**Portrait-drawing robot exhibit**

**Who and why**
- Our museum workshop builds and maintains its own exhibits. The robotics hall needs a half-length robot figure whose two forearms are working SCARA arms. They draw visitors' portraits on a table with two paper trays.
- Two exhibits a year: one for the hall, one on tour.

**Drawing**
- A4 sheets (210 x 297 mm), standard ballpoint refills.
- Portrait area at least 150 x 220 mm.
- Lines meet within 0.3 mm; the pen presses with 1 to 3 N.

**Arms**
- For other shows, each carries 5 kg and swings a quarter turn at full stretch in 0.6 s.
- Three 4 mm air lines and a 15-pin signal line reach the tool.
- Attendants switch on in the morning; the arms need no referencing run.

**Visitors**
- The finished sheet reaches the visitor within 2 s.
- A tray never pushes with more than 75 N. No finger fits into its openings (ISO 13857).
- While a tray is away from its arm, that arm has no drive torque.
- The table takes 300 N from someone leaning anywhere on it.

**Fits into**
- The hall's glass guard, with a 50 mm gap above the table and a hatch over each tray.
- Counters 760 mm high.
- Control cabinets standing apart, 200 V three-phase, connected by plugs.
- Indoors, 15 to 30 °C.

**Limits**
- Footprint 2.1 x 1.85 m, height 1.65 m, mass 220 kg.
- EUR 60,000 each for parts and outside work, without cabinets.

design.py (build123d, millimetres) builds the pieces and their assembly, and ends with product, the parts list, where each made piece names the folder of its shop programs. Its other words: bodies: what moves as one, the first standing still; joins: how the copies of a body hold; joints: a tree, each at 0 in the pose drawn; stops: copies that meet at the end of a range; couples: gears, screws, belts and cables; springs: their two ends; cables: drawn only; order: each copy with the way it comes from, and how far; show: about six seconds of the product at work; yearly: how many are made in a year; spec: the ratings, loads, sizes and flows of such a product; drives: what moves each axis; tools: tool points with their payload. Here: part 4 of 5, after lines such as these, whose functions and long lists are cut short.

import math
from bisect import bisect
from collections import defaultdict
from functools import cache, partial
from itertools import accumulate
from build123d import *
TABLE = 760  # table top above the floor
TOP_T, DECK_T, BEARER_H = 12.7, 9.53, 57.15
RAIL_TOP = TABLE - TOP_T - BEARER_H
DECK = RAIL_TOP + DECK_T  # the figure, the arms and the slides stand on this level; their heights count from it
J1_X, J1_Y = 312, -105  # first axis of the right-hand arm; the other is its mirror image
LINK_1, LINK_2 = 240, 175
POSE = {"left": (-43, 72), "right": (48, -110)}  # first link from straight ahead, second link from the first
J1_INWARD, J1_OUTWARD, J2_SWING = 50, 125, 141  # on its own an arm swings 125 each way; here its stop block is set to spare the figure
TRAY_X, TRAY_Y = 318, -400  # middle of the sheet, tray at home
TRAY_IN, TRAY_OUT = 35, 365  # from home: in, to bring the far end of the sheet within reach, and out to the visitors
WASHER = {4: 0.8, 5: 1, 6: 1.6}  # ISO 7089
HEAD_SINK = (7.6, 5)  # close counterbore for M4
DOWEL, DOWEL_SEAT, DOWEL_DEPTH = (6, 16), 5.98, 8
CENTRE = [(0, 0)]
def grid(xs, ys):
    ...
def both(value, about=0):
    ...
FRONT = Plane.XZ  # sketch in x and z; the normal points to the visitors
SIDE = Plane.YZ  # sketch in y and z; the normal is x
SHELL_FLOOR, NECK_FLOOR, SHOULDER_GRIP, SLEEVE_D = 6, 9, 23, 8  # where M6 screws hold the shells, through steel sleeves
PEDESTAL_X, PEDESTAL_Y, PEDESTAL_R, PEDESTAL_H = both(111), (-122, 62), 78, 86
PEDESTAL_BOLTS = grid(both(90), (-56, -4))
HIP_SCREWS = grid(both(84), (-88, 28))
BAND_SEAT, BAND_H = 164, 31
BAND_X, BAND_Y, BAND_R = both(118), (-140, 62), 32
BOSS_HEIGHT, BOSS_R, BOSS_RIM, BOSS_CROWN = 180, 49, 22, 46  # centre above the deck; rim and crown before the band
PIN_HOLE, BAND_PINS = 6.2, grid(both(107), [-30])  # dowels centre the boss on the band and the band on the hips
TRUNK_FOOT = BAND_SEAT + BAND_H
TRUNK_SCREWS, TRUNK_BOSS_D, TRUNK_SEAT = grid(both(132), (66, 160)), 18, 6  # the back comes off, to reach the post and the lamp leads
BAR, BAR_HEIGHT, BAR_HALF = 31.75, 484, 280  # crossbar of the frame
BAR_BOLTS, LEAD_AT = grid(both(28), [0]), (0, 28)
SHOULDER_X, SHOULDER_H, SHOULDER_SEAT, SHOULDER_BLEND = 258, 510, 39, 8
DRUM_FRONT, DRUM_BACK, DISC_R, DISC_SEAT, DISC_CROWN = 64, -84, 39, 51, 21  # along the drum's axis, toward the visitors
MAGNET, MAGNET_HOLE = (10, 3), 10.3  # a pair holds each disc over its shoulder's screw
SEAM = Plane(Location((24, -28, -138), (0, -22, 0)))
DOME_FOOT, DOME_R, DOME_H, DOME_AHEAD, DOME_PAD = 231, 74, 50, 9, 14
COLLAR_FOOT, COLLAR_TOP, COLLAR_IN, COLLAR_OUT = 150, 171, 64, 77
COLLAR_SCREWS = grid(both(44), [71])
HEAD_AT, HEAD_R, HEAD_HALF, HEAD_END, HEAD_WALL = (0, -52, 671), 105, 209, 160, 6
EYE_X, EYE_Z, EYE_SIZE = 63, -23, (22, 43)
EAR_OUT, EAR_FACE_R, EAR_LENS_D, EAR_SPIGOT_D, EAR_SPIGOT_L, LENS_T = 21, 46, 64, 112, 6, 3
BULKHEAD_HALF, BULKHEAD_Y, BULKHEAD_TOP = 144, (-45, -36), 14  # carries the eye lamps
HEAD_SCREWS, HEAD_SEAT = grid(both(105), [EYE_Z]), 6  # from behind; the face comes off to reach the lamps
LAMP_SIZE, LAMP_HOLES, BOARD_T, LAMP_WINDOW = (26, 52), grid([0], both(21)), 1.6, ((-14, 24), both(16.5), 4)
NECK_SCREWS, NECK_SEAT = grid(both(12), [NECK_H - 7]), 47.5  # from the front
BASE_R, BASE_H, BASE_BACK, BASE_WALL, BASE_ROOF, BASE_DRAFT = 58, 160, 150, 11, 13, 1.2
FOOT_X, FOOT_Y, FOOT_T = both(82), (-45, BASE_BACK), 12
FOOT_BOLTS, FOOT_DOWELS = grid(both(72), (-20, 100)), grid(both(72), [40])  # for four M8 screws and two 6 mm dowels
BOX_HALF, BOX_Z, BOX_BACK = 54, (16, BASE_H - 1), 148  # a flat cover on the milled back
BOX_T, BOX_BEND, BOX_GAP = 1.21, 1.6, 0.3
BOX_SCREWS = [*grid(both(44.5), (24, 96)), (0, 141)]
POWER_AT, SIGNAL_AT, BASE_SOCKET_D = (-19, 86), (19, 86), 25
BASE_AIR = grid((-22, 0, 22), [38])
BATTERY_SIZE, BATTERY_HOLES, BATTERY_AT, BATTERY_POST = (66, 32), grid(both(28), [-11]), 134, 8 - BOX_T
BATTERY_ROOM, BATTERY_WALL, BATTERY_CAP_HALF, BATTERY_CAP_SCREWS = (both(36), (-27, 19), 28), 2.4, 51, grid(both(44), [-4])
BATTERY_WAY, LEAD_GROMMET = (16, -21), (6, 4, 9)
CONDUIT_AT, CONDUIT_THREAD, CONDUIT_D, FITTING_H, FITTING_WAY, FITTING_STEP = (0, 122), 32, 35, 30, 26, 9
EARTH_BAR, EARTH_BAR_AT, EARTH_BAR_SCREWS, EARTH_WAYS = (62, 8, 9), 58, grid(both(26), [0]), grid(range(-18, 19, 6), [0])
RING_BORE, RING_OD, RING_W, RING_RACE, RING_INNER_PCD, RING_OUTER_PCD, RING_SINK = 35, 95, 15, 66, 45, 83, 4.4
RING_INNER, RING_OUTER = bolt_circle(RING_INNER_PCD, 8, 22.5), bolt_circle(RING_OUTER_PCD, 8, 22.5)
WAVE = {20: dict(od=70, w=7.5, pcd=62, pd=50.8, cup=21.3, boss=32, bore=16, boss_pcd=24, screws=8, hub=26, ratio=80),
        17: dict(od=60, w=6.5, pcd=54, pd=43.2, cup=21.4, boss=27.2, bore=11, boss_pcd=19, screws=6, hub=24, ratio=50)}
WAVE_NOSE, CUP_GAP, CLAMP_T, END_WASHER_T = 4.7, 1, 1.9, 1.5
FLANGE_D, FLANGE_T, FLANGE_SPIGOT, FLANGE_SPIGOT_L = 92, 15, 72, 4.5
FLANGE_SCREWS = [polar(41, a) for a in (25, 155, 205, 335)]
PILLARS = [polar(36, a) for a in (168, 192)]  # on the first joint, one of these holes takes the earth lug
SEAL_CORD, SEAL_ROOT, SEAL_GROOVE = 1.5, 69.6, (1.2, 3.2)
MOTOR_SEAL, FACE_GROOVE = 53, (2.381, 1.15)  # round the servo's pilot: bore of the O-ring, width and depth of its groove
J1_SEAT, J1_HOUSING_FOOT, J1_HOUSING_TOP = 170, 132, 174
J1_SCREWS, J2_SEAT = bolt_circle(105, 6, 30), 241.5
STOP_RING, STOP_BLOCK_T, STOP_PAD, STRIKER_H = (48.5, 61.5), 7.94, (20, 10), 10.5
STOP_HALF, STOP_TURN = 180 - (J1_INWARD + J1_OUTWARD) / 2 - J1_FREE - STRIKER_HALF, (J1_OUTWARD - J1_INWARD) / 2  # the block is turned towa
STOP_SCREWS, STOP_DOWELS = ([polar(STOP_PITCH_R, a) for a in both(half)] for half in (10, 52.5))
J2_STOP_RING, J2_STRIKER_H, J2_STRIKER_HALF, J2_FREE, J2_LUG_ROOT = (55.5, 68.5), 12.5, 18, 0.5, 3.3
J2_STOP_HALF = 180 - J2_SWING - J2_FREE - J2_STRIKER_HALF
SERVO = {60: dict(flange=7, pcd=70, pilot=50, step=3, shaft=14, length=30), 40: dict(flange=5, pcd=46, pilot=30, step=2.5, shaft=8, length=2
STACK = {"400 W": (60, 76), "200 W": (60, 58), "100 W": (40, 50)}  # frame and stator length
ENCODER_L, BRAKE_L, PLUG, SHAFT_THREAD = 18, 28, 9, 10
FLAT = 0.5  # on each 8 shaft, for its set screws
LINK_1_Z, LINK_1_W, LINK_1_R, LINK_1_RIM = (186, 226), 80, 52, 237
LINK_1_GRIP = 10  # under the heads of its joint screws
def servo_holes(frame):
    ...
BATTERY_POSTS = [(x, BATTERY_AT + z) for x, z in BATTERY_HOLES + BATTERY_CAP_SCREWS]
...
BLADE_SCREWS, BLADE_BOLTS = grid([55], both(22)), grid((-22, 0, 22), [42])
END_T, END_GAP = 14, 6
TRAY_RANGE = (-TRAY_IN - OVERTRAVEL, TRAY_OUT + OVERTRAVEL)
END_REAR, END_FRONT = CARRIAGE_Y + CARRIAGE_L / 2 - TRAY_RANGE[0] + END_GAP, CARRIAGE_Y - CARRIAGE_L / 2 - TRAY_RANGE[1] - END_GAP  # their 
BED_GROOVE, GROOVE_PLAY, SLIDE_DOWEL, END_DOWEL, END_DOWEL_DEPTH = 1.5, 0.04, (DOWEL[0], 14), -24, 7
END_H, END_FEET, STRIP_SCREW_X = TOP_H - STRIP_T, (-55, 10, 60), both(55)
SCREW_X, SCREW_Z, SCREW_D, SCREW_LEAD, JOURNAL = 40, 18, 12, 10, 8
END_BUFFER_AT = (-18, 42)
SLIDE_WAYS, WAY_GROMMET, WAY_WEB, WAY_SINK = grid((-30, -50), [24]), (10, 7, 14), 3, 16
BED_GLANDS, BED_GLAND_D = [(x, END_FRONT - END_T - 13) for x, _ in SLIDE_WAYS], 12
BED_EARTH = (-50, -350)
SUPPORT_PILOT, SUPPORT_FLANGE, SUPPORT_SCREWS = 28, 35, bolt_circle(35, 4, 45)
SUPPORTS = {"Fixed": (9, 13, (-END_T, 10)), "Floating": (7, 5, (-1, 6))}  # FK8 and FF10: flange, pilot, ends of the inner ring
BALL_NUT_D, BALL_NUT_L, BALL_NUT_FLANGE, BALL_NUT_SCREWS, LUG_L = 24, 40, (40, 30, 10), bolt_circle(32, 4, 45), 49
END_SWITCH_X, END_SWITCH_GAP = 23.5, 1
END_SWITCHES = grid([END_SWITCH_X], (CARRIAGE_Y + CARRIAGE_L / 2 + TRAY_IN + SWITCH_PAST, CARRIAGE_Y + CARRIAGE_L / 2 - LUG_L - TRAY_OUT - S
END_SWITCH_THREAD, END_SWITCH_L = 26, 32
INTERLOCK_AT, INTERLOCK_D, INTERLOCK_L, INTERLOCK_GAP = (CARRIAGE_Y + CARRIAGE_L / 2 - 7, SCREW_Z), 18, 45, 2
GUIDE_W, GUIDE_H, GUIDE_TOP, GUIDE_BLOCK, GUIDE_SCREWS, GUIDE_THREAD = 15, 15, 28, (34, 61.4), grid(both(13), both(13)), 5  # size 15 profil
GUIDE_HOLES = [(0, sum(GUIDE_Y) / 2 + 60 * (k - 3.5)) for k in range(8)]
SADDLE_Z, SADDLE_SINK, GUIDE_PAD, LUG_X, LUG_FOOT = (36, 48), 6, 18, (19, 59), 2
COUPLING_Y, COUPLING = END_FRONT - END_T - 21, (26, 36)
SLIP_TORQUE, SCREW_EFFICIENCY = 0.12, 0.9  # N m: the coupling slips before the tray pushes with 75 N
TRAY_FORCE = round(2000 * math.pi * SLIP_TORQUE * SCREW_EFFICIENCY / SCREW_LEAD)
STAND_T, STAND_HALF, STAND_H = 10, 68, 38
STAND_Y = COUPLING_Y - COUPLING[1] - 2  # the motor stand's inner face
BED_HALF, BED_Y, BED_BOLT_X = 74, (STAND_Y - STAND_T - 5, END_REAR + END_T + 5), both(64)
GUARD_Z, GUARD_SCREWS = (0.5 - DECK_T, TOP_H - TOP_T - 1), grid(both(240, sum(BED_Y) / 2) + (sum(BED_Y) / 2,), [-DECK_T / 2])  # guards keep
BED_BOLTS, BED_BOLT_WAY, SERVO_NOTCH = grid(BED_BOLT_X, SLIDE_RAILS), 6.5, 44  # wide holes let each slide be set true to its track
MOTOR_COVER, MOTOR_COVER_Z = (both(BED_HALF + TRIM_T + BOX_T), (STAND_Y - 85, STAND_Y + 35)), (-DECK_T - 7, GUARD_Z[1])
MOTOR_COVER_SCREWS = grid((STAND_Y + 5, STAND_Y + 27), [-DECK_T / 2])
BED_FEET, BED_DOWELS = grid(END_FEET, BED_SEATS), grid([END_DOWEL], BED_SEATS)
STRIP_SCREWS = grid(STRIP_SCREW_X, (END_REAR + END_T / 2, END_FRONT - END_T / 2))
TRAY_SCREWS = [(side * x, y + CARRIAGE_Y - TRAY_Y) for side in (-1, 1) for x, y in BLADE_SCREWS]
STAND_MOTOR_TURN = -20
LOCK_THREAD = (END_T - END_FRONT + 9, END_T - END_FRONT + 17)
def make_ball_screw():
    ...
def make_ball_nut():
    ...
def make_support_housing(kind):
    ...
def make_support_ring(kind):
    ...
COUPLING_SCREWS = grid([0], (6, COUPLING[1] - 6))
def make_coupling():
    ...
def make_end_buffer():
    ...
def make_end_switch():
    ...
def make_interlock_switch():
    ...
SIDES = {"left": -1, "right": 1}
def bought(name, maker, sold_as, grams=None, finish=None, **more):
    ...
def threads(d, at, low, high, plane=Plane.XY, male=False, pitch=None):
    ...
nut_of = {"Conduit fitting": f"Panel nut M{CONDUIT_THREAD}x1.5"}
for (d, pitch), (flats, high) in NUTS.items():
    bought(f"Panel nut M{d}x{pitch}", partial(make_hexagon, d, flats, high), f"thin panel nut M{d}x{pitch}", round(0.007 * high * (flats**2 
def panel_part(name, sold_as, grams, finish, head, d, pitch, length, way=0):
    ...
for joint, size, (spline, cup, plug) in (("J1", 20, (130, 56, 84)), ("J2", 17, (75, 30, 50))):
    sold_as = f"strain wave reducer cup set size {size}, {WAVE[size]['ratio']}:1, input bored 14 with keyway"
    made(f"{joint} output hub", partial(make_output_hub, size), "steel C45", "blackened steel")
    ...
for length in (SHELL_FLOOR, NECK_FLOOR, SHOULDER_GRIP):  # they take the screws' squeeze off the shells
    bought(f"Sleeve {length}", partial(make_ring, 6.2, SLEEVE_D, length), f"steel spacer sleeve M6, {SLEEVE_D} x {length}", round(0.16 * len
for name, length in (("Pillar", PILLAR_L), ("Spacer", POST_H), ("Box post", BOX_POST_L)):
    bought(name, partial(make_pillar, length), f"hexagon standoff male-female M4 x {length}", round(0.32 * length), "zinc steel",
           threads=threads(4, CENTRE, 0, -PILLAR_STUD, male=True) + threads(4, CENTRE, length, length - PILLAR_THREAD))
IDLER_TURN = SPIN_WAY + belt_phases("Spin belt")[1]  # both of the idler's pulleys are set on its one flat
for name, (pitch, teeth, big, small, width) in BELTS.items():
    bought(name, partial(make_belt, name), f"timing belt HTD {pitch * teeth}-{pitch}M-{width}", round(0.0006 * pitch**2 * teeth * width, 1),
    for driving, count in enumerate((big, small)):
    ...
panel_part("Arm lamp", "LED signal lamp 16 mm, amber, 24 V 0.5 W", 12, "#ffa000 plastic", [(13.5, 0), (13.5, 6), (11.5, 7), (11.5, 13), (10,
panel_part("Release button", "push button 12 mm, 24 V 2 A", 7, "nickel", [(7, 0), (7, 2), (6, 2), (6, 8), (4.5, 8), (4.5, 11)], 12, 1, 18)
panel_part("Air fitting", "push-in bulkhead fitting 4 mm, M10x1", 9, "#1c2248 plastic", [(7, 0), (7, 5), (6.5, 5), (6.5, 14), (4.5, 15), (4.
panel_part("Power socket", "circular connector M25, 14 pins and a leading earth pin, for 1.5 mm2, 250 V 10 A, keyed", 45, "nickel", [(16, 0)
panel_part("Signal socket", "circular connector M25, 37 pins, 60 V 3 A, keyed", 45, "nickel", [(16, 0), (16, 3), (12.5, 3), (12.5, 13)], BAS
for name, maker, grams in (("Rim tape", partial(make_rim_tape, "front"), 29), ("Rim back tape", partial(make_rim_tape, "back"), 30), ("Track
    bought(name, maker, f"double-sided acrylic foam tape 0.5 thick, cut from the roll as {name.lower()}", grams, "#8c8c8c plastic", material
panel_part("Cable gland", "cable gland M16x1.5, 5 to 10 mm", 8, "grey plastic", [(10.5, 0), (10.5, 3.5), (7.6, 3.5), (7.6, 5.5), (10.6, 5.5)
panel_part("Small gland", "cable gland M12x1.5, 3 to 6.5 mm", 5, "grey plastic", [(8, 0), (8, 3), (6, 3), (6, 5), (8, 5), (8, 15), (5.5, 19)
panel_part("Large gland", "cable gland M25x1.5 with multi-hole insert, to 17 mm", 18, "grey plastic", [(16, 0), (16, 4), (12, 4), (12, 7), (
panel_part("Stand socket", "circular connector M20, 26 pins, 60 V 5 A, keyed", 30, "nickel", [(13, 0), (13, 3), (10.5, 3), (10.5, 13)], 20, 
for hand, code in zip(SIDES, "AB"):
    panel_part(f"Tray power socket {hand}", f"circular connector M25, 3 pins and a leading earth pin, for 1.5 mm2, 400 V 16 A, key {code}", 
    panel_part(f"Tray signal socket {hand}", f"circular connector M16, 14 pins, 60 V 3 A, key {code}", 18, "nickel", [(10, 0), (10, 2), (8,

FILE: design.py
bought("Ball screw", make_ball_screw, f"ball screw {SCREW_D} x {SCREW_LEAD} with flange nut", 445, "steel", threads=threads(JOURNAL, CENTRE, *LOCK_THREAD, male=True, pitch=1))
bought("Ball nut", make_ball_nut, f"ball screw {SCREW_D} x {SCREW_LEAD} with flange nut", 140, "steel")
for kind, size, grams in (("Fixed", "FK8", (110, 14)), ("Floating", "FF10", (70, 5))):
    bought(f"{kind} support", partial(make_support_housing, kind), f"flanged screw support bearing {size}", grams[0], "blackened steel")
    bought(f"{kind} ring", partial(make_support_ring, kind), f"flanged screw support bearing {size}", grams[1], "steel")
bought("Coupling", make_coupling, f"slip clutch coupling 26 x 36, bores 8, set to {SLIP_TORQUE} N m", 50, "aluminium", threads=threads(3, COUPLING_SCREWS, COUPLING[0] / 2, JOURNAL / 2, FRONT))
bought("End buffer", make_end_buffer, "urethane buffer 11 x 6 with M4 stud", 2, "black rubber", threads=threads(4, CENTRE, 0, -8, male=True))
bought("End switch", make_end_switch, "inductive proximity switch M8x1, flush, 2 mm on all metals (1.6 assured), 24 V PNP", 12, "nickel", threads=threads(8, CENTRE, 0, -END_SWITCH_THREAD, male=True, pitch=1))
bought("Interlock switch", make_interlock_switch, "inductive safety switch M18x1, flush, 8 mm (2.6 assured on aluminium), 24 V, two monitored outputs, PL d", 50, "nickel",
       threads=threads(INTERLOCK_D, CENTRE, 0, INTERLOCK_L, male=True, pitch=1))
bought("Way grommet", partial(make_grommet, WAY_GROMMET, WAY_WEB), "push-in rubber grommet for a 10 mm hole, 7 mm bore, 3 mm panel", 0.6, "black rubber", material="rubber", flexible=True)
panel_part("Tray button", "push button 22 mm, stainless, long barrel for panels to 15 mm, 24 V 2 A", 35, "#3a3a3c steel", [(12.5, 0), (12, 2.2), (8.5, 2.2), (8.5, 2.5)], 22, 1, 30)
panel_part("Pilot lamp", "flat LED pilot lamp 16 mm, long barrel for panels to 15 mm, 24 V 0.4 W", 18, "#3a3a3c steel", [(9.5, 0), (8.5, 1), (5.2, 1), (4, 1.2)], 16, 1, 26)
panel_part("Stop button", "emergency stop button 22 mm, 40 mm head, twist release, 2 NC, 24 V 3 A", 60, "#c81414 plastic", [(14.7, 0), (14.7, 11), (9, 11), (9, 20), (20, 20), (20, 33), (14, 39)], 22, 1.5, 47)

# ---------------------------------------------------------------- Where each copy stands, and the order of assembly
# Screws in the arms and slides go in with medium thread locker, those that open into a reducer with thread sealant
places, bodies = defaultdict(list), defaultdict(list, stand=[])
joins, joints, stops, couples, drives, springs, tools, cables, order = ([] for _ in range(9))
earth_lugs = {}
SCREW_NAMES = {"ISO4762": "Cap screw", "ISO7380": "Button screw", "ISO10642": "Countersunk screw", "ISO4026": "Set screw", "TAPPING": "Tapping screw"}
OVER, ON_FLOOR, ON_DECK, ON_TABLE = Rot(180, 0, 0), Location(), Pos(0, 0, DECK), Pos(0, 0, TABLE)
FACING, ABOVE, BELOW, AHEAD, BEHIND = FRONT.location, (0, 0, 1), (0, 0, -1), (0, -1, 0), (0, 1, 0)


def spot(frame, *point):
    return [round(v, 3) for v in (frame * Pos(*point)).position]


def heading(frame, way=ABOVE):
    return [round(v, 6) for v in (frame * Pos(*way)).position - frame.position]


def spread(frame, at, z=0, turn=Location()):
    return [frame * Pos(x, y, z) * turn for x, y in at]


def copy_of(name, body_name, place):
    places[name].append(place)
    bodies[body_name].append(f"{name}-{len(places[name])}")
    return bodies[body_name][-1]


class Bench:
    """Steps of assembly: those of the whole product, or of a group that is built aside."""

    def __init__(self, name=None):
        self.name, self.steps = name, [] if name else order

    def put(self, copies, frame, way=ABOVE, travel=60):
        self.steps.append({"put": copies, "from": heading(frame, way), "travel": travel})
        return copies

    def fit(self, name, body_name, where, way=ABOVE, travel=60, join=None):
        """Copies that come along their own axes; join names the copy that holds them, and how."""
        several = where if isinstance(where, list) else [where]
        copies = self.put([copy_of(name, body_name, place) for place in several], several[0], way, travel)
        joins.extend([copy, *join] for copy in copies if join)
        return copies if several is where else copies[0]

    def screws(self, standard, d, length, body_name, where):
        size = f"{d}x{length}" if standard == "TAPPING" else f"M{d}x{length}"
        name = f"{SCREW_NAMES[standard]} {size}"
        bought(name, partial(make_screw, standard, d, length), f"{standard} {size}", finish="blackened steel" if standard in ("ISO4762", "ISO4026") else None)
        return self.fit(name, body_name, where, travel=length + 6)

    def caps(self, d, length, body_name, frame, at, z, turn=Location()):
        return self.screws("ISO4762", d, length, body_name, spread(frame, at, z, turn))

    def through_panel(self, name, body_name, frame, at, thickness):
        copies = self.fit(name, body_name, spread(frame, at), travel=55)
        self.fit(nut_of[name], body_name, spread(frame, at, -thickness, OVER), travel=45)
        return copies

    def earth(self, name, body_name, place):
        """A lug under a screw and toothed washer of its own, on a face that is left bare."""
        self.fit("Earth lug", body_name, place, travel=10)
        self.fit("Toothed washer", body_name, place * Pos(0, 0, LUG_T), travel=10)
        self.screws("ISO4762", 4, 8, body_name, place * Pos(0, 0, LUG_T + TOOTHED_T))
        earth_lugs[name] = (body_name, place)

    def take(self, group, frame, way=ABOVE, travel=150):
        self.steps.append({"group": group.name, "steps": group.steps})
        self.put([f"@{group.name}"], frame, way, travel)


def hinge(name, on, moves, frame, way=ABOVE, **more):
    joints.append({"name": name, "type": "hinge", "on": on, "moves": moves, "at": spot(frame, 0, 0, 0), "axis": heading(frame, way), **more})


def slide(name, on, moves, frame, way, travel, ends, **more):
    joints.append({"name": name, "type": "slide", "on": on, "moves": moves, "at": spot(frame, 0, 0, 0), "axis": heading(frame, way), "range": list(travel), **more})
    stops.extend({"joint": name, "at": at, "between": list(pair)} for at, pair in zip(travel, ends))


def servo(bench, motor, power, on, rotor, face, shaft=None, travel=60):
    """A servo with its shaft along the face's z, and the flat along the shaft's x; returns its stator and rotor."""
    length = STACK[power][1]
    tail = [("brake", length), ("encoder", length + BRAKE_L)] if motor == "Lift" else [("encoder", length)]
    pair = [copy_of(f"{motor} stator", on, face), copy_of(f"{motor} rotor", rotor, shaft or face)]
    bench.put(pair + [copy_of(f"{motor} {part}", on, face * Pos(0, 0, -back)) for part, back in tail], face, BELOW, travel)
    return pair


def build_stand(shop):
    lying = Pos(-CROSS_RAIL_L / 2, 0, RAIL_TOP - TUBE / 2) * SIDE.location
    sides = shop.fit("Side rail", "stand", spread(FACING, grid(both(LEG_X), [RAIL_TOP - TUBE + SIDE_RAIL_H / 2]), -(sum(EDGE_RAILS) + SIDE_RAIL_L) / 2))
    rails = {}
    for name, rows in (("Slide rail", SLIDE_RAILS), ("Deck rail", DECK_RAILS), ("Cross rail", [REAR_RAIL])):
        rails.update(zip(rows, shop.fit(name, "stand", [Pos(0, y, 0) * lying for y in rows], AHEAD, 110)))
    joins.extend([rail, side, "weld"] for rail in rails.values() for side in sides)
    for x, side in zip(both(LEG_X), sides):
        for y in LEG_Y:
            leg = shop.fit("Leg", "stand", Pos(x, y, LEG_FOOT + CAP_T), BELOW, 20, (side, "weld"))
            shop.fit("Leg cap", "stand", Pos(x, y, LEG_FOOT), BELOW, 20, (leg, "weld"))
    level = TABLE - TOP_T - EDGE_TUBE[1] / 2
    edges = shop.fit("Edge rail", "stand", [Pos(-CROSS_RAIL_L / 2, y, level) * SIDE.location for y in EDGE_RAILS], BEHIND)
    joins.extend([rail, side, "weld"] for rail in edges for side in sides)
    for way, side in zip((-1, 1), sides):
        arms = shop.fit("Outrigger", "stand", [Pos(way * (LEG_X + TUBE / 2), y, level) * Rot(0, 0, 90 - 90 * way) * SIDE.location for y in OUTRIGGERS], join=(side, "weld"))
        wing = shop.fit("Wing rail", "stand", Pos(way * WING_X, (OUTRIGGERS[0] + OUTRIGGERS[-1] + WING_RAIL_L) / 2, level) * FACING, (way, 0, 0))
        joins.extend([wing, arm, "weld"] for arm in arms)
    *front, rear = shop.fit("Bearer", "stand", [Pos(x, y + BEARER_L / 2, RAIL_TOP + BEARER_H / 2) * FACING for x, y in BEARERS], BEHIND)
    front.append(shop.fit("Centre bearer", "stand", Pos(0, CENTRE_BEARER_END, RAIL_TOP + BEARER_H / 2) * FACING, BEHIND))
    joins.extend([bearer, rails[y], "weld"] for bearer in front for y in SLIDE_RAILS)
    joins.extend([rear, rail, "weld"] for rail in (rails[REAR_RAIL], edges[1]))
    deck = shop.fit("Deck", "stand", ON_DECK, travel=80)
    joins.extend([deck, rails[y], "weld"] for y in DECK_RAILS)
    shop.fit("Socket plate", "stand", SOCKETS * Pos(0, 0, -SOCKET_PLATE_T), AHEAD, 30, (rails[REAR_RAIL], "weld"))
    for k, place in enumerate(spread(ON_FLOOR, grid(both(LEG_X), LEG_Y))):
        foot = Bench(f"foot {k + 1}")
        foot.fit("Levelling foot", "stand", place)
        foot.fit("Nut M8", "stand", place * Pos(0, 0, LEG_FOOT) * OVER, BELOW, 45)
        shop.take(foot, place, BELOW, 45)
    for plug, name, length in (("Tube plug", "Side rail", SIDE_RAIL_L), ("Wing plug", "Wing rail", WING_RAIL_L), ("Bearer plug", "Bearer", BEARER_L), ("Bearer plug", "Centre bearer", BEARER_L)):
        for k, place in enumerate(places[name], 1):
            tube = f"{name}-{k}"
            ends = [Pos(0, 0, length)] if tube == rear else [OVER, Pos(0, 0, length)]  # the rear bearer butts against the edge rail
            for end in ends:
                shop.fit(plug, "stand", place * end, travel=20, join=(tube, "press"))
    build_socket_box(shop)
    clips = spread(ON_FLOOR, grid(LOOMS, SLIDE_RAILS + DECK_RAILS), RAIL_TOP - TUBE, OVER)
    shop.fit("P-clip", "stand", clips, travel=20)
    shop.screws("ISO7380", 5, 8, "stand", [clip * Pos(CLIP_SCREW, 0, CLIP_T) for clip in clips])
    shop.fit("Cable gland", "stand", Pos(0, 0, RAIL_TOP) * OVER, travel=15)
    for foot in ARM_FEET:
        shop.fit("Dowel", "stand", spread(ON_DECK, shifted(FOOT_DOWELS, foot), -DOWEL_DEPTH), travel=20, join=(deck, "press"))


SOCKETS = Pos(0, REAR_RAIL, RAIL_TOP - TUBE) * Rot(0, 0, 180) * FACING
GLANDS = SOCKETS * Pos(0, 0, -SOCKET_PLATE_T - BOX_POST_L - BOX_T)


def build_socket_box(shop):
    box = Bench("socket box")
    box.fit("Socket box", "stand", GLANDS)
    for x, socket, _, gland, _ in STAND_PORTS.values():
        shop.through_panel(socket, "stand", SOCKETS, [(x, SOCKET_ROW)], SOCKET_PLATE_T)
        box.through_panel(gland, "stand", GLANDS * Pos(x, SOCKET_ROW) * OVER, CENTRE, BOX_T)
    for hand, (x, y) in zip(("right", "left"), STAND_EARTHS):
        shop.earth(f"{hand} tray", "stand", SOCKETS * Pos(x, y, -SOCKET_PLATE_T) * Rot(0, 0, 180 * (x < 0)) * OVER)
    shop.fit("Box post", "stand", spread(SOCKETS, BOX_POSTS, -SOCKET_PLATE_T, OVER), travel=15)
    shop.take(box, GLANDS, BELOW, 60)
    shop.screws("ISO7380", 4, 8, "stand", spread(GLANDS, BOX_POSTS, 0, OVER))


def build_table(shop):
    halves, on_tape = [], ON_TABLE * Pos(0, 0, TRIM_TAPE_T)
    for part, rim in (("front", "Rim"), ("back", "Rim back")):
        top = Bench(f"table {part}")
        halves.append(top.fit(f"Table {part}", "stand", ON_TABLE))
        top.fit("Insert", "stand", spread(ON_TABLE, on_half(TOP_SCREWS, part), -TOP_T, OVER), travel=15, join=(halves[-1], "press"))
        if dowels := on_half(TOP_DOWELS, part):
            top.fit("Dowel", "stand", spread(ON_TABLE, dowels, INSERT_DEPTH - TOP_T, OVER), travel=15, join=(halves[-1], "glue"))
        tape = top.fit(f"{rim} tape", "stand", ON_TABLE, travel=15, join=(halves[-1], "glue"))
        top.fit(rim, "stand", on_tape, travel=15, join=(tape, "glue"))
        shop.take(top, ON_TABLE, travel=200)
    flange = -TOP_T - INSERT_HEAD[1]
    seat = flange - TOP_SLEEVE[2]
    shop.fit("Top sleeve", "stand", spread(ON_TABLE, TOP_SCREWS, flange, OVER))
    shop.fit("Top cushion", "stand", spread(ON_TABLE, TOP_SCREWS, seat), BELOW, 10)
    shop.fit("Top washer", "stand", spread(ON_TABLE, TOP_SCREWS, seat, OVER), travel=10)
    shop.caps(4, 60, "stand", ON_TABLE, TOP_SCREWS, seat - TOP_WASHER[2], OVER)
    shop.fit("Frame switch", "stand", spread(ON_TABLE, FRAME_SWITCHES, INSERT_DEPTH - TOP_T), BELOW, 15, (halves[0], "glue"))
    shop.fit("Table cap", "stand", spread(ON_TABLE, TABLE_CAPS), travel=15, join=(halves[1], "glue"))
    tapes = shop.fit("Track tape", "stand", spread(ON_TABLE, grid(both(TRAY_X), [0])), join=(halves[0], "glue"))
    tracks = shop.fit("Track frame", "stand", spread(on_tape, grid(both(TRAY_X), [0])))
    joins.extend([track, tape, "glue"] for track, tape in zip(tracks, tapes))
    for k, place in enumerate(spread(ON_TABLE, WELLS)):
        well = Bench(f"well {k + 1}")
        flange = well.fit("Well flange", "stand", place)
        well.fit("Well tube", "stand", place * Pos(0, 0, -WELL_L), BELOW, 20, (flange, "weld"))
        shop.take(well, place, travel=90)
        joins.append([flange, halves[1], "glue"])
    for name, at in (("Tray button", BUTTONS), ("Pilot lamp", PILOT_LAMPS)):
        shop.through_panel(name, "stand", ON_TABLE, at, TOP_T)
    for at, half in zip(STOP_BUTTONS, halves):
        shop.fit("Button seat", "stand", ON_TABLE * Pos(*at, -BUTTON_SEAT_T), travel=15, join=(half, "glue"))
        shop.through_panel("Stop button", "stand", ON_TABLE, [at], BUTTON_SEAT_T)
    return tracks


def switch_guard(hand, across):
    guard, nut = Bench(f"{hand} switch guard"), f"Panel nut M{INTERLOCK_D}x1"
    guard.fit("Switch guard", "stand", across * Pos(0, 0, BED_HALF))
    guard.fit("Interlock switch", "stand", across * Pos(*INTERLOCK_AT, LUG_X[1] + INTERLOCK_GAP))
    guard.fit(nut, "stand", across * Pos(*INTERLOCK_AT, BED_HALF) * OVER)
    guard.fit(nut, "stand", across * Pos(*INTERLOCK_AT, BED_HALF + TRIM_T))
    return guard


def build_slide(shop, hand):
    """Each slide is built and run in on the bench, and bolted to the stand from below."""
    bed, tray, screw, unit = ON_DECK * Pos(SIDES[hand] * TRAY_X, 0, 0), f"{hand} tray", f"{hand} tray screw", Bench(f"{hand} slide")

    def along(y, at=(SCREW_X, SCREW_Z)):
        return bed * FACING * Pos(*at, -y)

    plate, sunk = unit.fit("Slide bed", "stand", bed), Pos(0, 0, -BED_GROOVE)
    unit.fit("Slide dowel", "stand", spread(bed * sunk, BED_DOWELS, -DOWEL_DEPTH), travel=20, join=(plate, "press"))
    unit.fit("End switch", "stand", spread(bed, END_SWITCHES, LUG_FOOT - END_SWITCH_GAP), BELOW, 15)
    unit.fit("Lock nut", "stand", spread(bed, END_SWITCHES, -DECK_T, OVER), travel=30)
    unit.fit("Small gland", "stand", spread(bed, BED_GLANDS, -DECK_T, OVER), travel=15)
    unit.earth(f"{hand} bed", "stand", bed * Pos(*BED_EARTH, -DECK_T) * Rot(0, 0, 180) * OVER)
    unit.fit("Guide rail", "stand", bed * sunk)
    unit.caps(4, 16, "stand", bed * sunk, GUIDE_HOLES, GUIDE_H - 5.3)
    home = bed * Pos(0, CARRIAGE_Y, 0)
    unit.fit("Guide block", tray, home * sunk, BEHIND, 130)
    carriage = unit.fit("Carriage", tray, home)
    unit.caps(4, 20, tray, home, GUIDE_SCREWS, SADDLE_Z[1] - SADDLE_SINK)
    nut_face = along(CARRIAGE_Y + CARRIAGE_L / 2 - LUG_L)
    nut, shaft = unit.put([copy_of("Ball nut", tray, nut_face), copy_of("Ball screw", screw, along(0))], bed, AHEAD, 110)
    unit.caps(4, 20, tray, nut_face, BALL_NUT_SCREWS, BALL_NUT_FLANGE[2])
    buffers = []
    for kind, inner, way, turn in (("Floating", END_REAR, 1, Location()), ("Fixed", END_FRONT, -1, OVER)):
        end, middle = Bench(f"{hand} slide end {len(buffers) + 1}"), inner + way * END_T / 2
        end.fit("End block", "stand", bed * Pos(0, middle, 0))
        buffers.append(end.fit("End buffer", "stand", along(inner, END_BUFFER_AT) * turn, travel=15))
        unit.steps += [{"group": end.name, "steps": end.steps}, {"put": [f"@{end.name}"], "path": [[0, 0, END_DOWEL_DEPTH], [0, way * 60, 0]]}]
        unit.caps(4, 16, "stand", bed, grid(END_FEET, [middle]), -DECK_T, OVER)
        outer = along(inner + way * END_T) * turn * OVER
        ring = unit.put([copy_of(f"{kind} support", "stand", outer), copy_of(f"{kind} ring", screw, outer)], outer, travel=50)[1]
        unit.caps(3, 16, "stand", outer, SUPPORT_SCREWS, SUPPORTS[kind][0])
        if kind == "Fixed":
            unit.fit("Lock nut", screw, outer * Pos(0, 0, SUPPORTS[kind][2][1]), travel=30)
        else:
            joins.append([ring, shaft, "press"])
    coupling = along(COUPLING_Y) * Rot(0, 0, 180)
    unit.fit("Coupling", screw, coupling, travel=20)
    seat, middle = along(STAND_Y - STAND_T), STAND_Y - STAND_T / 2
    face = seat * Rot(0, 0, STAND_MOTOR_TURN - 90) * OVER
    unit.fit("Motor stand", "stand", bed * Pos(0, middle, 0))
    unit.fit("Way grommet", "stand", [along(middle + WAY_WEB / 2, at) * OVER for at in SLIDE_WAYS], travel=15)
    unit.caps(4, 16, "stand", bed, grid(END_FEET, [middle]), -DECK_T, OVER)
    motor = servo(unit, "Servo", "100 W", "stand", screw, face, seat * Rot(0, 0, 90) * OVER, 35)
    unit.caps(4, 12, "stand", face, servo_holes(40), -SERVO[40]["flange"], OVER)
    unit.screws("ISO4026", 3, 5, screw, spread(coupling * FACING, COUPLING_SCREWS, JOURNAL / 2 - FLAT + 5))
    unit.fit("Track strip", "stand", bed * Pos(0, 0, END_H))
    unit.screws("ISO10642", 3, 16, "stand", spread(bed, STRIP_SCREWS, TOP_H))
    for side in (-1, 1):
        cheek, wall = home * Rot(0, 0, 90 - 90 * side), bed * SIDE.location * Pos(0, 0, side * (BED_HALF + TRIM_T / 2))
        welded = Bench(f"{hand} tray blade {1 + (side > 0)}")
        blade = welded.fit("Blade", tray, cheek)
        welded.fit("Thread strip", tray, cheek, BELOW, 15, (blade, "weld"))
        unit.take(welded, cheek, (1, 0, 0), 30)
        unit.screws("ISO7380", 4, 12, tray, spread(cheek * SIDE.location, BLADE_BOLTS, BLADE_OUT))
        if side > 0:
            unit.take(switch_guard(hand, bed * SIDE.location), wall, travel=30)
        else:
            unit.fit("Slide guard", "stand", wall * Pos(0, 0, -TRIM_T / 2), BELOW, 20)
        unit.screws("ISO7380", 3, 8, "stand", spread(wall, GUARD_SCREWS, side * TRIM_T / 2, OVER if side < 0 else Location()))
    unit.fit("Motor cover", "stand", bed * Pos(0, 0, MOTOR_COVER_Z[0]), BELOW, 70)
    for side, x in zip((-1, 1), MOTOR_COVER[0]):
        unit.screws("ISO7380", 3, 10, "stand", spread(bed * SIDE.location, MOTOR_COVER_SCREWS, x, OVER if side < 0 else Location()))
    shop.take(unit, bed, travel=100)
    shop.fit("Washer M5", "stand", spread(bed, BED_BOLTS, -DECK_T - TUBE, OVER), travel=15)
    shop.caps(5, 50, "stand", bed, BED_BOLTS, -DECK_T - TUBE - WASHER[5], OVER)
    slide(tray, "stand", tray, home * Pos(0, 0, GUIDE_H), AHEAD, TRAY_RANGE, [(carriage, buffer) for buffer in buffers], after={f"{hand} lift": 50})
    hinge(screw, "stand", screw, coupling)
    couples.append({"follows": screw, "drive": tray, "ratio": -360 / SCREW_LEAD, "between": [shaft, nut], "unit": True})
    drives.append({"joint": tray, "by": motor, "rated": TRAY_FORCE, "peak": TRAY_FORCE, "speed": 400})  # the controller slows it to 250 for the last 20
    return face


def parked(hand):
    """The arm swung out beside its tray."""
    return {f"{hand} J1": SIDES[hand] * 95 - POSE[hand][0], f"{hand} J2": -SIDES[hand] * 60 - POSE[hand][1]}


def build_tray(shop, hand, track):
    tray, lid = f"{hand} tray", f"{hand} paper frame"
    top = ON_DECK * Pos(SIDES[hand] * TRAY_X, TRAY_Y, PAPER_Z)
    board, frame, skid = Bench(f"{hand} tray board"), Bench(f"{hand} frame"), top * Pos(0, 0, -TRAY_T) * Rot(0, 180, 0)
    plate = board.fit("Tray plate", tray, top * Pos(0, 0, -TRAY_T))
    board.fit("Sheet pin", tray, spread(top, SHEET_PINS, -TRAY_T), travel=10, join=(plate, "press"))
    board.fit("Magnet", tray, spread(top, CATCHES, -TRAY_T), travel=10, join=(plate, "glue"))
    board.fit("Tray skid", tray, skid, travel=15)
    board.screws("ISO10642", 3, 12, tray, spread(skid, SKID_SCREWS, SKID_T))
    board.fit("Side bar", tray, spread(top, grid(both(SIDE_BAR_X), [0])))
    board.screws("ISO7380", 3, 14, tray, spread(top, grid(both(SIDE_BAR_X), SIDE_BAR_SCREWS), SIDE_BAR))
    under = top * Pos(0, 0, FRAME_Z)
    rim = frame.fit("Paper frame", lid, under)
    frame.fit("Magnet", lid, spread(under, [FRAME_MAGNET, *CATCHES]), BELOW, 10, (rim, "glue"))
    (x, y), (width, length, _) = (size / 2 - FRAME_RAIL for size in FRAME_SIZE), FRAME_TAPE
    tapes = [*spread(under, grid(both(x + width / 2), [length / 2 - y])), under * Pos(0, -y - width / 2) * Rot(0, 0, 90)]
    frame.fit("Frame tape", lid, tapes, BELOW, 10, (rim, "glue"))
    board.take(frame, top, travel=60)
    pivot = top * Pos(0, PIVOT_Y, PIVOT_Z)
    for side in (-1, 1):
        board.fit("Pivot screw", lid, pivot * Rot(0, side * 90, 0) * Pos(0, 0, FRAME_SIZE[0] / 2 + PIVOT_SCREW[1]), travel=25)
    shop.take(board, top, travel=60)
    shop.screws("ISO10642", 3, 8, tray, spread(top, TRAY_SCREWS))
    shop.fit("Paper", tray, top, AHEAD, PAPER[1] + 20, (plate, "rests"))
    hinge(lid, tray, lid, pivot, (-1, 0, 0), range=[0, FRAME_SWING], after={f"{hand} lift": 50, **parked(hand), tray: TRAY_OUT}, holds_by="hand")
    stops.append({"joint": lid, "at": FRAME_SWING, "between": [rim, track]})
    tools.append({"on": plate, "at": spot(top, 0, 0, 0), "payload_kg": 1})

def build_reducer(bench, name, joint, power, fixed, out, housing, output):
    """Bearing, strain wave set and servo of one joint, in its housing; the frames lie at the bearing's seat, output up."""
    size, rotor = {"J1": 20, "J2": 17}[joint], f"{name} rotor"
    core = Bench(f"{name} output")
    core.put([copy_of("Bearing outer ring", housing, fixed), copy_of("Bearing inner ring", output, out)], fixed)
    core.fit(f"{joint} output hub", output, out, travel=30)
    core.fit(f"{joint} friction shim", output, out * Pos(0, 0, -CUP_GAP), BELOW, 10)
    cup = core.fit(f"{joint} flexspline", output, out, BELOW, 20)
    floor = -CUP_GAP - cup_floor(size) - CLAMP_T
    core.fit(f"{joint} cup washer", output, out * Pos(0, 0, floor), BELOW, 35)
    core.caps(3, 12, output, out, cup_screws(size), floor, OVER)
    bench.take(core, fixed, travel=50)
    bench.caps(4, 20, housing, fixed, RING_OUTER, RING_W - RING_SINK)
    bench.fit(f"{joint} circular spline", housing, fixed, BELOW, 30)
    bench.caps(3, {20: 14, 17: 12}[size], housing, fixed, spline_screws(size), -spline_seat(size) - WAVE[size]["w"], OVER)
    unit, seat = Bench(f"{name} motor"), fixed * Pos(0, 0, -reducer_back(size))
    face = seat * Pos(0, 0, -FLANGE_T) * Rot(0, 0, 180 * (joint == "J2"))
    motor = servo(unit, joint, power, housing, rotor, face)
    keyed = fixed * Rot(0, 0, 180 * (joint == "J2"))
    plug = unit.fit(f"{joint} wave generator", rotor, keyed, travel=25)
    unit.screws("ISO4026", 3, 5, rotor, keyed * SIDE.location * Pos(0, wave_set_screw(size), SERVO[60]["shaft"] / 2 + 5))
    unit.fit("End washer", rotor, keyed * Pos(0, 0, shaft_end(size)), travel=10)
    unit.screws("ISO7380", 5, 8, rotor, keyed * Pos(0, 0, shaft_end(size) + END_WASHER_T))
    unit.steps.append({"put": [copy_of("Motor seal", housing, face * Pos(0, 0, FACE_GROOVE[1] / 2))], "from": heading(fixed), "travel": 45})
    unit.fit("Motor flange", housing, seat, travel=50)
    unit.caps(4, 16, housing, face, servo_holes(60), -SERVO[60]["flange"], OVER)
    unit.steps.append({"put": [copy_of("Flange seal", housing, seat * Pos(0, 0, sum(SEAL_GROOVE) / 2))], "from": heading(fixed), "travel": 25})
    bench.take(unit, fixed, BELOW, 30)
    bench.caps(4, 20, housing, seat, FLANGE_SCREWS, HEAD_SINK[1] - FLANGE_T, OVER)
    hinge(rotor, housing, rotor, face * Pos(0, 0, -20), ABOVE if joint == "J1" else BELOW)
    couples.append({"follows": rotor, "drive": name, "ratio": WAVE[size]["ratio"] * (-1 if joint == "J1" else 1), "between": [plug, cup], "unit": True})
    return motor, face


def arm_frames(hand):
    """The base, the first link and the second link."""
    base = ON_DECK * Pos(SIDES[hand] * J1_X, J1_Y, 0)
    link_1 = base * Rot(0, 0, POSE[hand][0] - 90)
    return base, link_1, link_1 * Pos(LINK_1, 0, 0) * Rot(0, 0, POSE[hand][1])


def stop_frame(hand):
    return arm_frames(hand)[0] * Pos(0, 0, J1_HOUSING_TOP) * Rot(0, 0, 90 + SIDES[hand] * STOP_TURN)


def battery_frame(hand):
    """On the outside of the base's cover, looking back."""
    return arm_frames(hand)[0] * Pos(0, BOX_BACK + BOX_T, BATTERY_AT) * Rot(0, 0, 180) * FACING


def build_battery(shop, hand):
    wall = battery_frame(hand)
    shop.fit("Battery board", "stand", wall * Pos(0, 0, BATTERY_POST), travel=30)
    shop.caps(3, 6, "stand", wall, BATTERY_HOLES, BATTERY_POST + BOARD_T)
    shop.fit("Battery cap", "stand", wall, travel=40)
    shop.screws("ISO7380", 3, 6, "stand", spread(wall, BATTERY_CAP_SCREWS, BATTERY_POST))


def build_base(shop, hand):
    base, link_1, _ = arm_frames(hand)
    seat, column, gear, rear = Pos(0, 0, J1_SEAT), Bench(f"{hand} base"), Bench(f"{hand} J1 gear"), Bench(f"{hand} base cover")
    column.fit("Base", "stand", base)
    housing = gear.fit("Reducer housing", "stand", base * seat)
    motor, face = build_reducer(gear, f"{hand} J1", "J1", "400 W", base * seat, link_1 * seat, "stand", f"{hand} link 1")
    gear.earth(f"{hand} base", "stand", base * Pos(*PILLARS[1], J1_HOUSING_FOOT - FLANGE_T) * Rot(0, 0, 90) * OVER)
    column.take(gear, base, travel=150)
    column.caps(4, 16, "stand", base, J1_SCREWS, J1_HOUSING_TOP - HEAD_SINK[1])
    column.fit("Dowel", "stand", spread(stop_frame(hand), STOP_DOWELS, -DOWEL_DEPTH), travel=20, join=(housing, "press"))
    inward = base * FACING * Pos(0, 0, -BOX_BACK - BOX_T)
    outward = inward * Rot(0, 180, 0)
    cover = rear.fit("Base cover", "stand", base)
    rear.fit("Standoff", "stand", spread(outward, BATTERY_POSTS, -BOX_T), BELOW, 15, (cover, "press"))
    for name, at in (("Power socket", [POWER_AT]), ("Signal socket", [SIGNAL_AT]), ("Air fitting", BASE_AIR)):
        rear.through_panel(name, "stand", outward, [(-x, z) for x, z in at], BOX_T)
    bar = outward * Pos(0, EARTH_BAR_AT)
    rear.fit("Earth bar", "stand", inward * Pos(0, EARTH_BAR_AT, BOX_T), travel=20)
    rear.fit("Toothed washer", "stand", spread(bar, EARTH_BAR_SCREWS), travel=10)  # the teeth bite through the paint
    rear.screws("ISO7380", 4, 8, "stand", spread(bar, EARTH_BAR_SCREWS, TOOTHED_T))
    rear.fit("Lead grommet", "stand", battery_frame(hand) * Pos(*BATTERY_WAY), travel=10)
    column.take(rear, base, BEHIND, 100)
    column.screws("ISO7380", 4, 8, "stand", spread(outward, BOX_SCREWS))
    fitting = column.fit("Conduit fitting", "stand", base * Pos(*CONDUIT_AT, BASE_H), travel=20)
    column.fit("Loom clamp", "stand", base * Pos(*CONDUIT_AT, BASE_H + FITTING_STEP), travel=40, join=(fitting, "press"))
    shop.take(column, base, travel=100)
    shop.caps(8, 20, "stand", base, FOOT_BOLTS, FOOT_T)
    return motor, face


def pulley(bench, belt, driving, body_name, place):
    copy = bench.fit(pulley_name(belt, driving), body_name, place, BELOW, 45)
    bench.screws("ISO4026", 3, 4, body_name, place * SIDE.location * Pos(0, pulley_set_screw(BELTS[belt][4]), 8 - FLAT))
    return copy


def build_quill_drive(arm, hand, link):
    """Rotary nuts, belts, servos and quill in the second link."""
    on, spin, quill, nut, idler = (f"{hand} {part}" for part in ("link 2", "spin", "lift", "screw nut", "idler"))
    axis, faces = link * Pos(*QUILL), {}

    def belt_frame(name):
        at, way, z = {"Lift belt": (QUILL, LIFT_WAY, UPPER_BELTS), "Spin belt": (QUILL, SPIN_WAY, LOWER_BELTS), "Spin motor belt": (IDLER, 180, UPPER_BELTS)}[name]
        return link * Pos(*at, z) * Rot(0, 0, way)

    def wheel(name, driving):
        return belt_frame(name) * Pos(driving * belt_span(name)[0], 0, 0) * Rot(0, 0, belt_phases(name)[driving])

    def belt(bench, name, follows, drive, between):
        copy = copy_of(name, on, belt_frame(name))
        bench.steps.append({"put": [copy], "in_place": "wound"})
        couples.append({"follows": follows, "drive": drive, "between": between, "belt": copy})

    def motor_plate(job, motor, at, belt_name):
        group, rotor = Bench(f"{hand} {job} motor"), f"{hand} {job} rotor"
        group.fit(f"{job.title()} plate", on, link * Pos(0, 0, PLATE_Z))
        faces[job] = link * Pos(*at, IDLER_Z) * Rot(0, 0, 90) * OVER
        pair = servo(group, motor, "100 W", on, rotor, faces[job], wheel(belt_name, 1) * Pos(0, 0, IDLER_Z - UPPER_BELTS) * OVER, 35)
        group.caps(4, 10, on, faces[job], servo_holes(40), -SERVO[40]["flange"], OVER)
        hinge(rotor, on, rotor, link * Pos(*at, IDLER_Z + 20))
        return group, pair, pulley(group, belt_name, 1, rotor, wheel(belt_name, 1))

    def mount(group, posts):
        arm.take(group, link, travel=100)
        arm.fit("Washer M4", on, spread(link, posts, IDLER_Z), travel=10)
        arm.caps(4, 12, on, link, posts, IDLER_Z + WASHER[4])

    big, seat = wheel("Spin belt", 0), axis * Pos(0, 0, FLOOR)
    spun = big * Pos(0, 0, FLOOR - LOWER_BELTS)
    spline = arm.put([copy_of("Spline nut ring", on, seat), copy_of("Spline nut", spin, spun)], link, travel=80)[1]
    arm.screws("ISO7380", 4, 12, on, spread(seat, NUT_SCREWS, NUT_FLANGE_T))  # low heads, under the wide belt
    spin_wheel = arm.fit(pulley_name("Spin belt", 0), spin, big, travel=30)
    arm.caps(3, 16, spin, big, PULLEY_SCREWS, NUT_FACES["Spin belt"] + NUT_PULLEY_WEB)
    arm.fit("Spacer", on, spread(link, SPIN_POSTS + LIFT_POSTS, LINK_2_Z[1]), travel=20)
    arm.fit("Nut post", on, spread(link, NUT_POSTS, LINK_2_Z[1]), travel=20)

    group, spin_motor, spin_pinion = motor_plate("spin", "Servo", SPIN_MOTOR, "Spin motor belt")
    cartridge, foot = Bench(f"{hand} idler"), link * Pos(*IDLER, IDLER_Z)
    shaft = cartridge.fit("Idler shaft", idler, foot * Rot(0, 0, IDLER_TURN))

    def bearing(z):
        """Pressed on by its inner ring, with the shaft's head on the anvil."""
        return cartridge.put([copy_of("Idler bearing outer", on, foot * Pos(0, 0, z)), copy_of("Idler bearing inner", idler, foot * Pos(0, 0, z))], foot, BELOW, 85)

    upper = bearing(IDLER_LAND[1])
    cartridge.fit("Idler spacer", idler, foot * Pos(0, 0, IDLER_BEARING[2]), BELOW, 85)
    housing = cartridge.fit("Idler housing", on, foot, BELOW, 85)
    for outer, inner in (upper, bearing(0)):
        joins.extend(([outer, housing, "glue"], [inner, shaft, "press"]))  # retaining compound keeps the outer rings from creeping
    group.take(cartridge, foot, travel=60)
    group.caps(3, 8, on, foot, IDLER_SCREWS, IDLER_FLANGE_T)
    idler_wheel = pulley(group, "Spin motor belt", 0, idler, link * Pos(*IDLER, UPPER_BELTS) * Rot(0, 0, IDLER_TURN))
    idler_pinion = pulley(group, "Spin belt", 1, idler, wheel("Spin belt", 1))
    belt(group, "Spin motor belt", f"{hand} spin rotor", idler, [spin_pinion, idler_wheel])
    mount(group, SPIN_POSTS)
    belt(arm, "Spin belt", idler, spin, [idler_pinion, spin_wheel])
    group, lift_motor, lift_pinion = motor_plate("lift", "Lift", LIFT_MOTOR, "Lift belt")
    mount(group, LIFT_POSTS)

    group, seat, big = Bench(f"{hand} quill"), axis * Pos(0, 0, PLATE_Z + NUT_PLATE_T), wheel("Lift belt", 0)
    rod_frame = spun * Pos(0, 0, -FLOOR)
    _, screw_nut, shaft = group.put([copy_of("Screw nut ring", on, seat), copy_of("Screw nut", nut, big * Pos(0, 0, PLATE_Z + NUT_PLATE_T - UPPER_BELTS)), copy_of("Quill", quill, rod_frame * Pos(0, 0, QUILL_Z[0]))], link)
    group.fit("Nut plate", on, axis * Pos(0, 0, PLATE_Z), BELOW, 190)
    group.caps(4, 12, on, seat, NUT_SCREWS, NUT_FLANGE_T)
    lift_wheel = group.fit(pulley_name("Lift belt", 0), nut, big * OVER, travel=180)
    group.caps(3, 16, nut, big * OVER, PULLEY_SCREWS, NUT_FACES["Lift belt"] + NUT_PULLEY_WEB)
    belt(arm, "Lift belt", f"{hand} lift rotor", nut, [lift_pinion, lift_wheel])
    arm.take(group, link, travel=200)
    arm.fit("Washer M4", on, spread(link, NUT_POSTS, PLATE_Z + NUT_PLATE_T), travel=10)
    arm.caps(4, 35, on, link, NUT_POSTS, PLATE_Z + NUT_PLATE_T + WASHER[4])
    cap = axis * Pos(0, 0, LINK_2_Z[0])
    arm.fit("Nose cap", on, cap, BELOW, 130)
    arm.caps(4, 16, on, link, NOSE_SCREWS, LINK_2_Z[0] - NOSE_CAP[1] + 4, OVER)

    def collar(z, way):
        copy = arm.fit("Stop collar", quill, rod_frame * Pos(0, 0, z), way, 110, (shaft, "clamp"))
        arm.screws("ISO4762", 3, 12, quill, rod_frame * Pos(0, 0, z) * FACING * Pos(CLAMP_AT, STOP_COLLAR_H / 2, CLAMP_SEAT))
        return copy

    bumpers = []
    for z, pad, way in ((UPPER_COLLAR, -BUMPER_T, ABOVE), (LOWER_COLLAR, STOP_COLLAR_H, BELOW)):
        bumpers.append(arm.fit("Quill bumper", quill, rod_frame * Pos(0, 0, z + pad), way, 110))
        joins.append([bumpers[-1], collar(z, way), "glue"])
    hinge(spin, on, spin, axis * Pos(0, 0, FLOOR), range=[-360, 360])
    hinge(nut, on, nut, seat)
    hinge(idler, on, idler, foot * Pos(0, 0, IDLER_H / 2))
    stroke = SCREW_NUT_Z[1] + BUMPER_T - UPPER_COLLAR, SPLINE_NUT_Z[0] - LOWER_COLLAR - STOP_COLLAR_H - BUMPER_T
    slide(quill, spin, quill, axis * Pos(0, 0, FLOOR), ABOVE, stroke, zip(bumpers, (screw_nut, spline)))
    # The screw nut also turns one to one with the spin, to keep the height; only its turn for the lift is listed
    couples.append({"follows": nut, "drive": quill, "ratio": -360 / QUILL_LEAD, "between": [screw_nut, shaft], "unit": True})
    drives.append({"joint": quill, "by": lift_motor, "rated": 160, "peak": 470, "speed": 800, "brake": True, "with": spin})
    drives.append({"joint": spin, "by": spin_motor, "rated": 2.8, "peak": 4, "speed": 1800})  # the drive holds the peak to what the belts bear
    return rod_frame, faces


def build_cover(arm, hand, link):
    on, panel, top = f"{hand} link 2", Bench(f"{hand} port panel"), link * Pos(0, 0, PANEL_TOP)
    arm.earth(on, on, link * Pos(*EARTH_AT, LINK_2_Z[1]) * Rot(0, 0, 180))
    arm.fit("Pillar", on, spread(link, PILLARS, LINK_2_Z[1] + FLANGE_T), travel=15)
    panel.fit("Port panel", on, top)
    panel.fit("User socket", on, top * Pos(*USER_AT), travel=20)
    panel.screws("ISO7380", 3, 5, on, spread(top, shifted(USER_SCREWS, USER_AT), USER_FLANGE))
    for name, at in (("Air fitting", PANEL_AIR), ("Release button", [RELEASE_AT]), ("Arm lamp", [LAMP_AT])):
        panel.through_panel(name, on, top, at, PANEL_T)
    fitting, = panel.through_panel("Conduit fitting", on, top, CENTRE, PANEL_T)
    panel.fit("Loom clamp", on, Pos(top.position) * Pos(0, 0, FITTING_STEP), travel=40, join=(fitting, "press"))
    arm.fit("Arm cover", on, link, travel=190)
    arm.caps(4, 12, on, link, COVER_SCREWS, LINK_2_Z[1] + FLUTE_FLOOR)
    arm.caps(3, 12, on, link, REAR_SCREWS, LINK_2_Z[1] + FLUTE_FLOOR)
    arm.take(panel, link, travel=60)
    arm.screws("ISO7380", 4, 10, on, spread(top, PILLARS))
    arm.screws("TAPPING", 2.9, 9.5, on, spread(top, PANEL_SCREWS))


def build_pen(arm, hand, rod_frame):
    quill, pen, group = f"{hand} lift", f"{hand} pen", Bench(f"{hand} pen holder")
    foot = rod_frame * Rot(0, 0, HOLDER_TURN[hand]) * Pos(0, 0, HOLDER_Z[0])
    holder = group.fit("Pen holder", quill, foot)
    bush = group.fit("Pen bush", quill, foot, BELOW, 15, (holder, "glue"))  # with retaining compound
    plunger = group.fit("Pen plunger", pen, foot, travel=70)
    tip = foot * Pos(0, 0, PAPER_Z + PAPER_T - HOLDER_Z[0])
    group.fit("Refill", pen, tip, BELOW, 75)
    group.screws("ISO4026", 3, 5, pen, foot * SIDE.location * Pos(0, REFILL_SCREW, REFILL[0] / 2 + 5))
    seat = foot * Pos(0, 0, BUSH_L + PLUNGER_HEAD)
    spring = group.fit("Pen spring", quill, seat, travel=40)
    guide = group.fit("Tail bush", quill, foot * Pos(0, 0, TAIL_SEAT), travel=25)  # the spring keeps it against the quill's end
    arm.take(group, foot, BELOW, 30)
    for plane in (SIDE, FRONT):
        arm.screws("ISO4762", 3, 6, quill, foot * plane.location * Pos(0, HOLDER_SCREW, QUILL_D / 2 + 6))
    slide(pen, quill, pen, foot, ABOVE, (0, PEN_FLOAT), [(plunger, bush), (plunger, guide)])
    springs.append({"copy": spring, "from": [pen, spot(seat, 0, 0, 0)], "to": [quill, spot(seat, 0, 0, PEN_SPRING["fitted_length"])]})
    tools.append({"on": holder, "at": spot(tip, 0, 0, 0), "payload_kg": 5})


def build_arm(shop, hand, j1_motor):
    side, (base, link_1, link_2), (first, second) = SIDES[hand], arm_frames(hand), POSE[hand]
    one, two, arm = f"{hand} link 1", f"{hand} link 2", Bench(f"{hand} arm")
    shop.fit(f"Elbow collar {hand}", "stand", base)
    shop.caps(4, 14, "stand", base, COLLAR_SCREWS, COLLAR_TOP - 4)
    ring = stop_frame(hand)
    stop = shop.fit("Stop block", "stand", ring, travel=60)
    shop.screws("ISO7380", 4, 14, "stand", spread(ring, STOP_SCREWS, STOP_BLOCK_T))
    shop.fit("Stop pad", "stand", [ring * Rot(0, 0, turn) for turn in both(STOP_HALF)], travel=20, join=(stop, "glue"))
    arm.fit("Link 2", two, link_2)
    seat = Pos(0, 0, J2_SEAT) * OVER
    j2_motor, face = build_reducer(arm, f"{hand} J2", "J2", "200 W", link_2 * seat, link_1 * Pos(LINK_1, 0, 0) * seat, two, one)
    rod_frame, faces = build_quill_drive(arm, hand, link_2)
    build_cover(arm, hand, link_2)
    build_pen(arm, hand, rod_frame)
    padded = Bench(f"{hand} first link")
    link = padded.fit("Link 1", one, link_1)
    pads = [link_1 * Pos(LINK_1, 0, LINK_1_Z[1]) * Rot(0, 0, turn) * Pos(J2_STOP_RING[0] - STOP_RING[0], 0, 0) for turn in both(J2_STOP_HALF, 180)]
    padded.fit("Stop pad", one, pads, travel=20, join=(link, "glue"))
    arm.take(padded, link_1, BELOW, 40)
    arm.caps(4, 25, one, link_1, shifted(RING_INNER, (LINK_1, 0)), J2_FACE - LINK_1_GRIP, OVER)
    shop.take(arm, base, travel=200)
    shop.caps(4, 25, one, link_1, RING_INNER, J1_FACE + LINK_1_GRIP)
    hinge(f"{hand} J1", "stand", one, base * Pos(0, 0, J1_SEAT + RING_W / 2), range=sorted((-side * J1_INWARD - first, side * J1_OUTWARD - first)))
    hinge(f"{hand} J2", one, two, link_2 * Pos(0, 0, J2_SEAT - RING_W / 2), range=list(both(J2_SWING, -second)))
    drives.append({"joint": f"{hand} J1", "by": j1_motor, "rated": 34, "peak": 74, "speed": 220})  # the drive's limit: with 5 kg at full stretch a pad then takes 16 J
    drives.append({"joint": f"{hand} J2", "by": j2_motor, "rated": 16, "peak": 34, "speed": 600})
    return {"J2": face, **faces}


def bolt_shell(shop, length, frame, at, seat, grip=SHELL_FLOOR):
    shop.fit(f"Sleeve {grip}", "stand", spread(frame, at, seat - grip), travel=grip + 15)
    shop.fit("Washer M6", "stand", spread(frame, at, seat), travel=15)
    shop.caps(6, length, "stand", frame, at, seat + WASHER[6])


def build_figure(shop):
    post = Bench("post")
    foot = post.fit("Post foot", "stand", ON_DECK)
    tube = post.fit("Post", "stand", ON_DECK * Pos(0, 0, POST_FOOT_T), join=(foot, "weld"))
    post.fit("Post cap", "stand", ON_DECK * Pos(0, 0, POST_FOOT_T + POST_L), join=(tube, "weld"))
    post.fit("Grommet", "stand", ON_DECK * Pos(0, POST / 2, POST_FOOT_T + POST_WAY_OUT) * Rot(-90, 0, 0), travel=10)
    shop.take(post, ON_DECK, travel=100)
    shop.caps(6, 14, "stand", ON_DECK, POST_BOLTS, POST_FOOT_T)
    shop.fit("Pedestal", "stand", ON_DECK, travel=500)
    bolt_shell(shop, 16, ON_DECK, PEDESTAL_BOLTS, SHELL_FLOOR)
    hips = shop.fit("Hips", "stand", ON_DECK, travel=450)
    shop.screws("TAPPING", 4.2, 19, "stand", spread(ON_DECK, HIP_SCREWS, PEDESTAL_H + 6))
    torso, seat, waist = Bench("torso"), ON_DECK * Pos(0, 0, BAND_SEAT), ON_DECK * Pos(0, 0, TRUNK_FOOT)
    band = torso.fit("Waist band", "stand", seat)
    torso.fit("Dowel", "stand", spread(seat, BAND_PINS, -DOWEL_DEPTH), BELOW, 20, (band, "glue"))
    chest = torso.fit("Chest", "stand", waist, AHEAD, 100, (band, "glue"))
    torso.fit("Back", "stand", waist, BEHIND, 100)
    torso.screws("TAPPING", 4.2, 19, "stand", spread(waist * FACING, TRUNK_SCREWS, -TRUNK_SEAT, OVER))
    torso.fit("Belly arc", "stand", waist, AHEAD, 50, (chest, "glue"))
    torso.fit("Dowel", "stand", ON_DECK * FACING * Pos(0, BOSS_HEIGHT, -BAND_Y[0] - DOWEL_DEPTH), travel=30, join=(band, "glue"))
    torso.fit("Waist boss", "stand", ON_DECK * FACING * Pos(0, BOSS_HEIGHT, -BAND_Y[0]), travel=40, join=(band, "glue"))
    shop.take(torso, seat, travel=360)
    joins.append([band, hips, "rests"])  # crossbar and shoulders keep the torso on its dowels
    shop.fit("Crossbar", "stand", ON_DECK * Pos(-BAR_HALF, 0, BAR_HEIGHT) * Rot(0, 90, 0), travel=2 * BAR_HALF)
    neck = ON_DECK * Pos(0, 0, BAR_HEIGHT + BAR / 2)
    shop.fit("Neck", "stand", neck, travel=80)
    bolt_shell(shop, 50, neck, BAR_BOLTS, NECK_FLOOR, NECK_FLOOR)
    for hand, side in SIDES.items():
        limb, origin = Bench(f"{hand} shell arm"), ON_DECK * Pos(side * SHOULDER_X, 0, SHOULDER_H)
        shoulder = limb.fit(f"Shoulder {hand}", "stand", origin)
        out = heading(SEAM.location, BELOW)
        sleeve = limb.fit(f"Upper arm {hand}", "stand", origin, (side * out[0], *out[1:]), 30, (shoulder, "glue"))
        limb.fit("Elbow dome", "stand", ON_DECK * Pos(side * J1_X, J1_Y - DOME_AHEAD, DOME_FOOT), BELOW, 60, (sleeve, "glue"))
        disc, seat = Bench(f"{hand} shoulder disc"), origin * FACING * Pos(0, 0, DISC_SEAT)
        magnet = limb.fit("Magnet", "stand", seat * Pos(0, 0, -MAGNET[1]), travel=20, join=(shoulder, "glue"))
        shop.take(limb, origin, (side, 0, 0), 150)
        bolt_shell(shop, 35, origin * FACING, [(0, BAR_HEIGHT - SHOULDER_H)], SHOULDER_SEAT, SHOULDER_GRIP)
        cap = disc.fit("Shoulder disc", "stand", seat)
        joins.append([disc.fit("Magnet", "stand", seat, BELOW, 10, (cap, "glue")), magnet, "magnet"])
        shop.take(disc, seat, travel=30)
    centre, lamps, face = ON_DECK * Pos(*HEAD_AT), [], Bench("face")
    skull = shop.fit("Head back", "stand", centre, travel=100)
    shop.screws("TAPPING", 4.2, 13, "stand", spread(neck * FACING, NECK_SCREWS, NECK_SEAT))

    def lamp(bench, window):
        lamps.append(window * Pos(0, 0, -BOARD_T))
        bench.fit("Lamp board", "stand", lamps[-1], BELOW)
        bench.screws("TAPPING", 2.9, 9.5, "stand", spread(lamps[-1], LAMP_HOLES, 0, OVER))

    front = face.fit("Head front", "stand", centre)
    for x in both(EYE_X):
        lamp(face, centre * FACING * Pos(x, EYE_Z, -BULKHEAD_Y[1]))
    visor = face.fit("Visor", "stand", centre, AHEAD, 80, (front, "glue"))
    for hand, side in SIDES.items():
        face.fit(f"Eye {hand}", "stand", centre, AHEAD, 50, (visor, "glue"))
        ear, place = Bench(f"{hand} ear"), centre * Rot(0, side * 90, 0) * Pos(0, 0, HEAD_END) * Rot(0, 0, 90 - side * 90)
        cap = ear.fit("Ear cap", "stand", place)
        lamp(ear, place * Pos(0, 0, -EAR_SPIGOT_L))
        ear.fit("Ear lens", "stand", place * Pos(0, 0, EAR_OUT - 3 - LENS_T), travel=15, join=(cap, "glue"))
        shop.take(ear, place, travel=20)
        joins.append([cap, skull, "glue"])
    shop.take(face, centre, AHEAD, 80)
    shop.screws("TAPPING", 4.2, 19, "stand", spread(centre * FACING, HEAD_SCREWS, -HEAD_SEAT, OVER))
    return lamps


whole = Bench()
build_stand(whole)
tray_motors = {hand: build_slide(whole, hand) for hand in SIDES}
j1_drives = {hand: build_base(whole, hand) for hand in SIDES}
for hand, track in zip(SIDES, build_table(whole)):
    build_tray(whole, hand, track)
arm_motors = {hand: build_arm(whole, hand, j1_drives[hand][0]) for hand in SIDES}
lamp_boards = build_figure(whole)
for hand in SIDES:
    build_battery(whole, hand)


# ---------------------------------------------------------------- Cables
def cable(d, finish, *points):
    """Each point is a body, a frame, a place in that frame and the way in which the cable runs there."""
    cables.append({"d": d, "finish": finish, "through": [[on, spot(frame, *at), heading(frame, Vector(way).normalized())] for on, frame, at, way in points]})
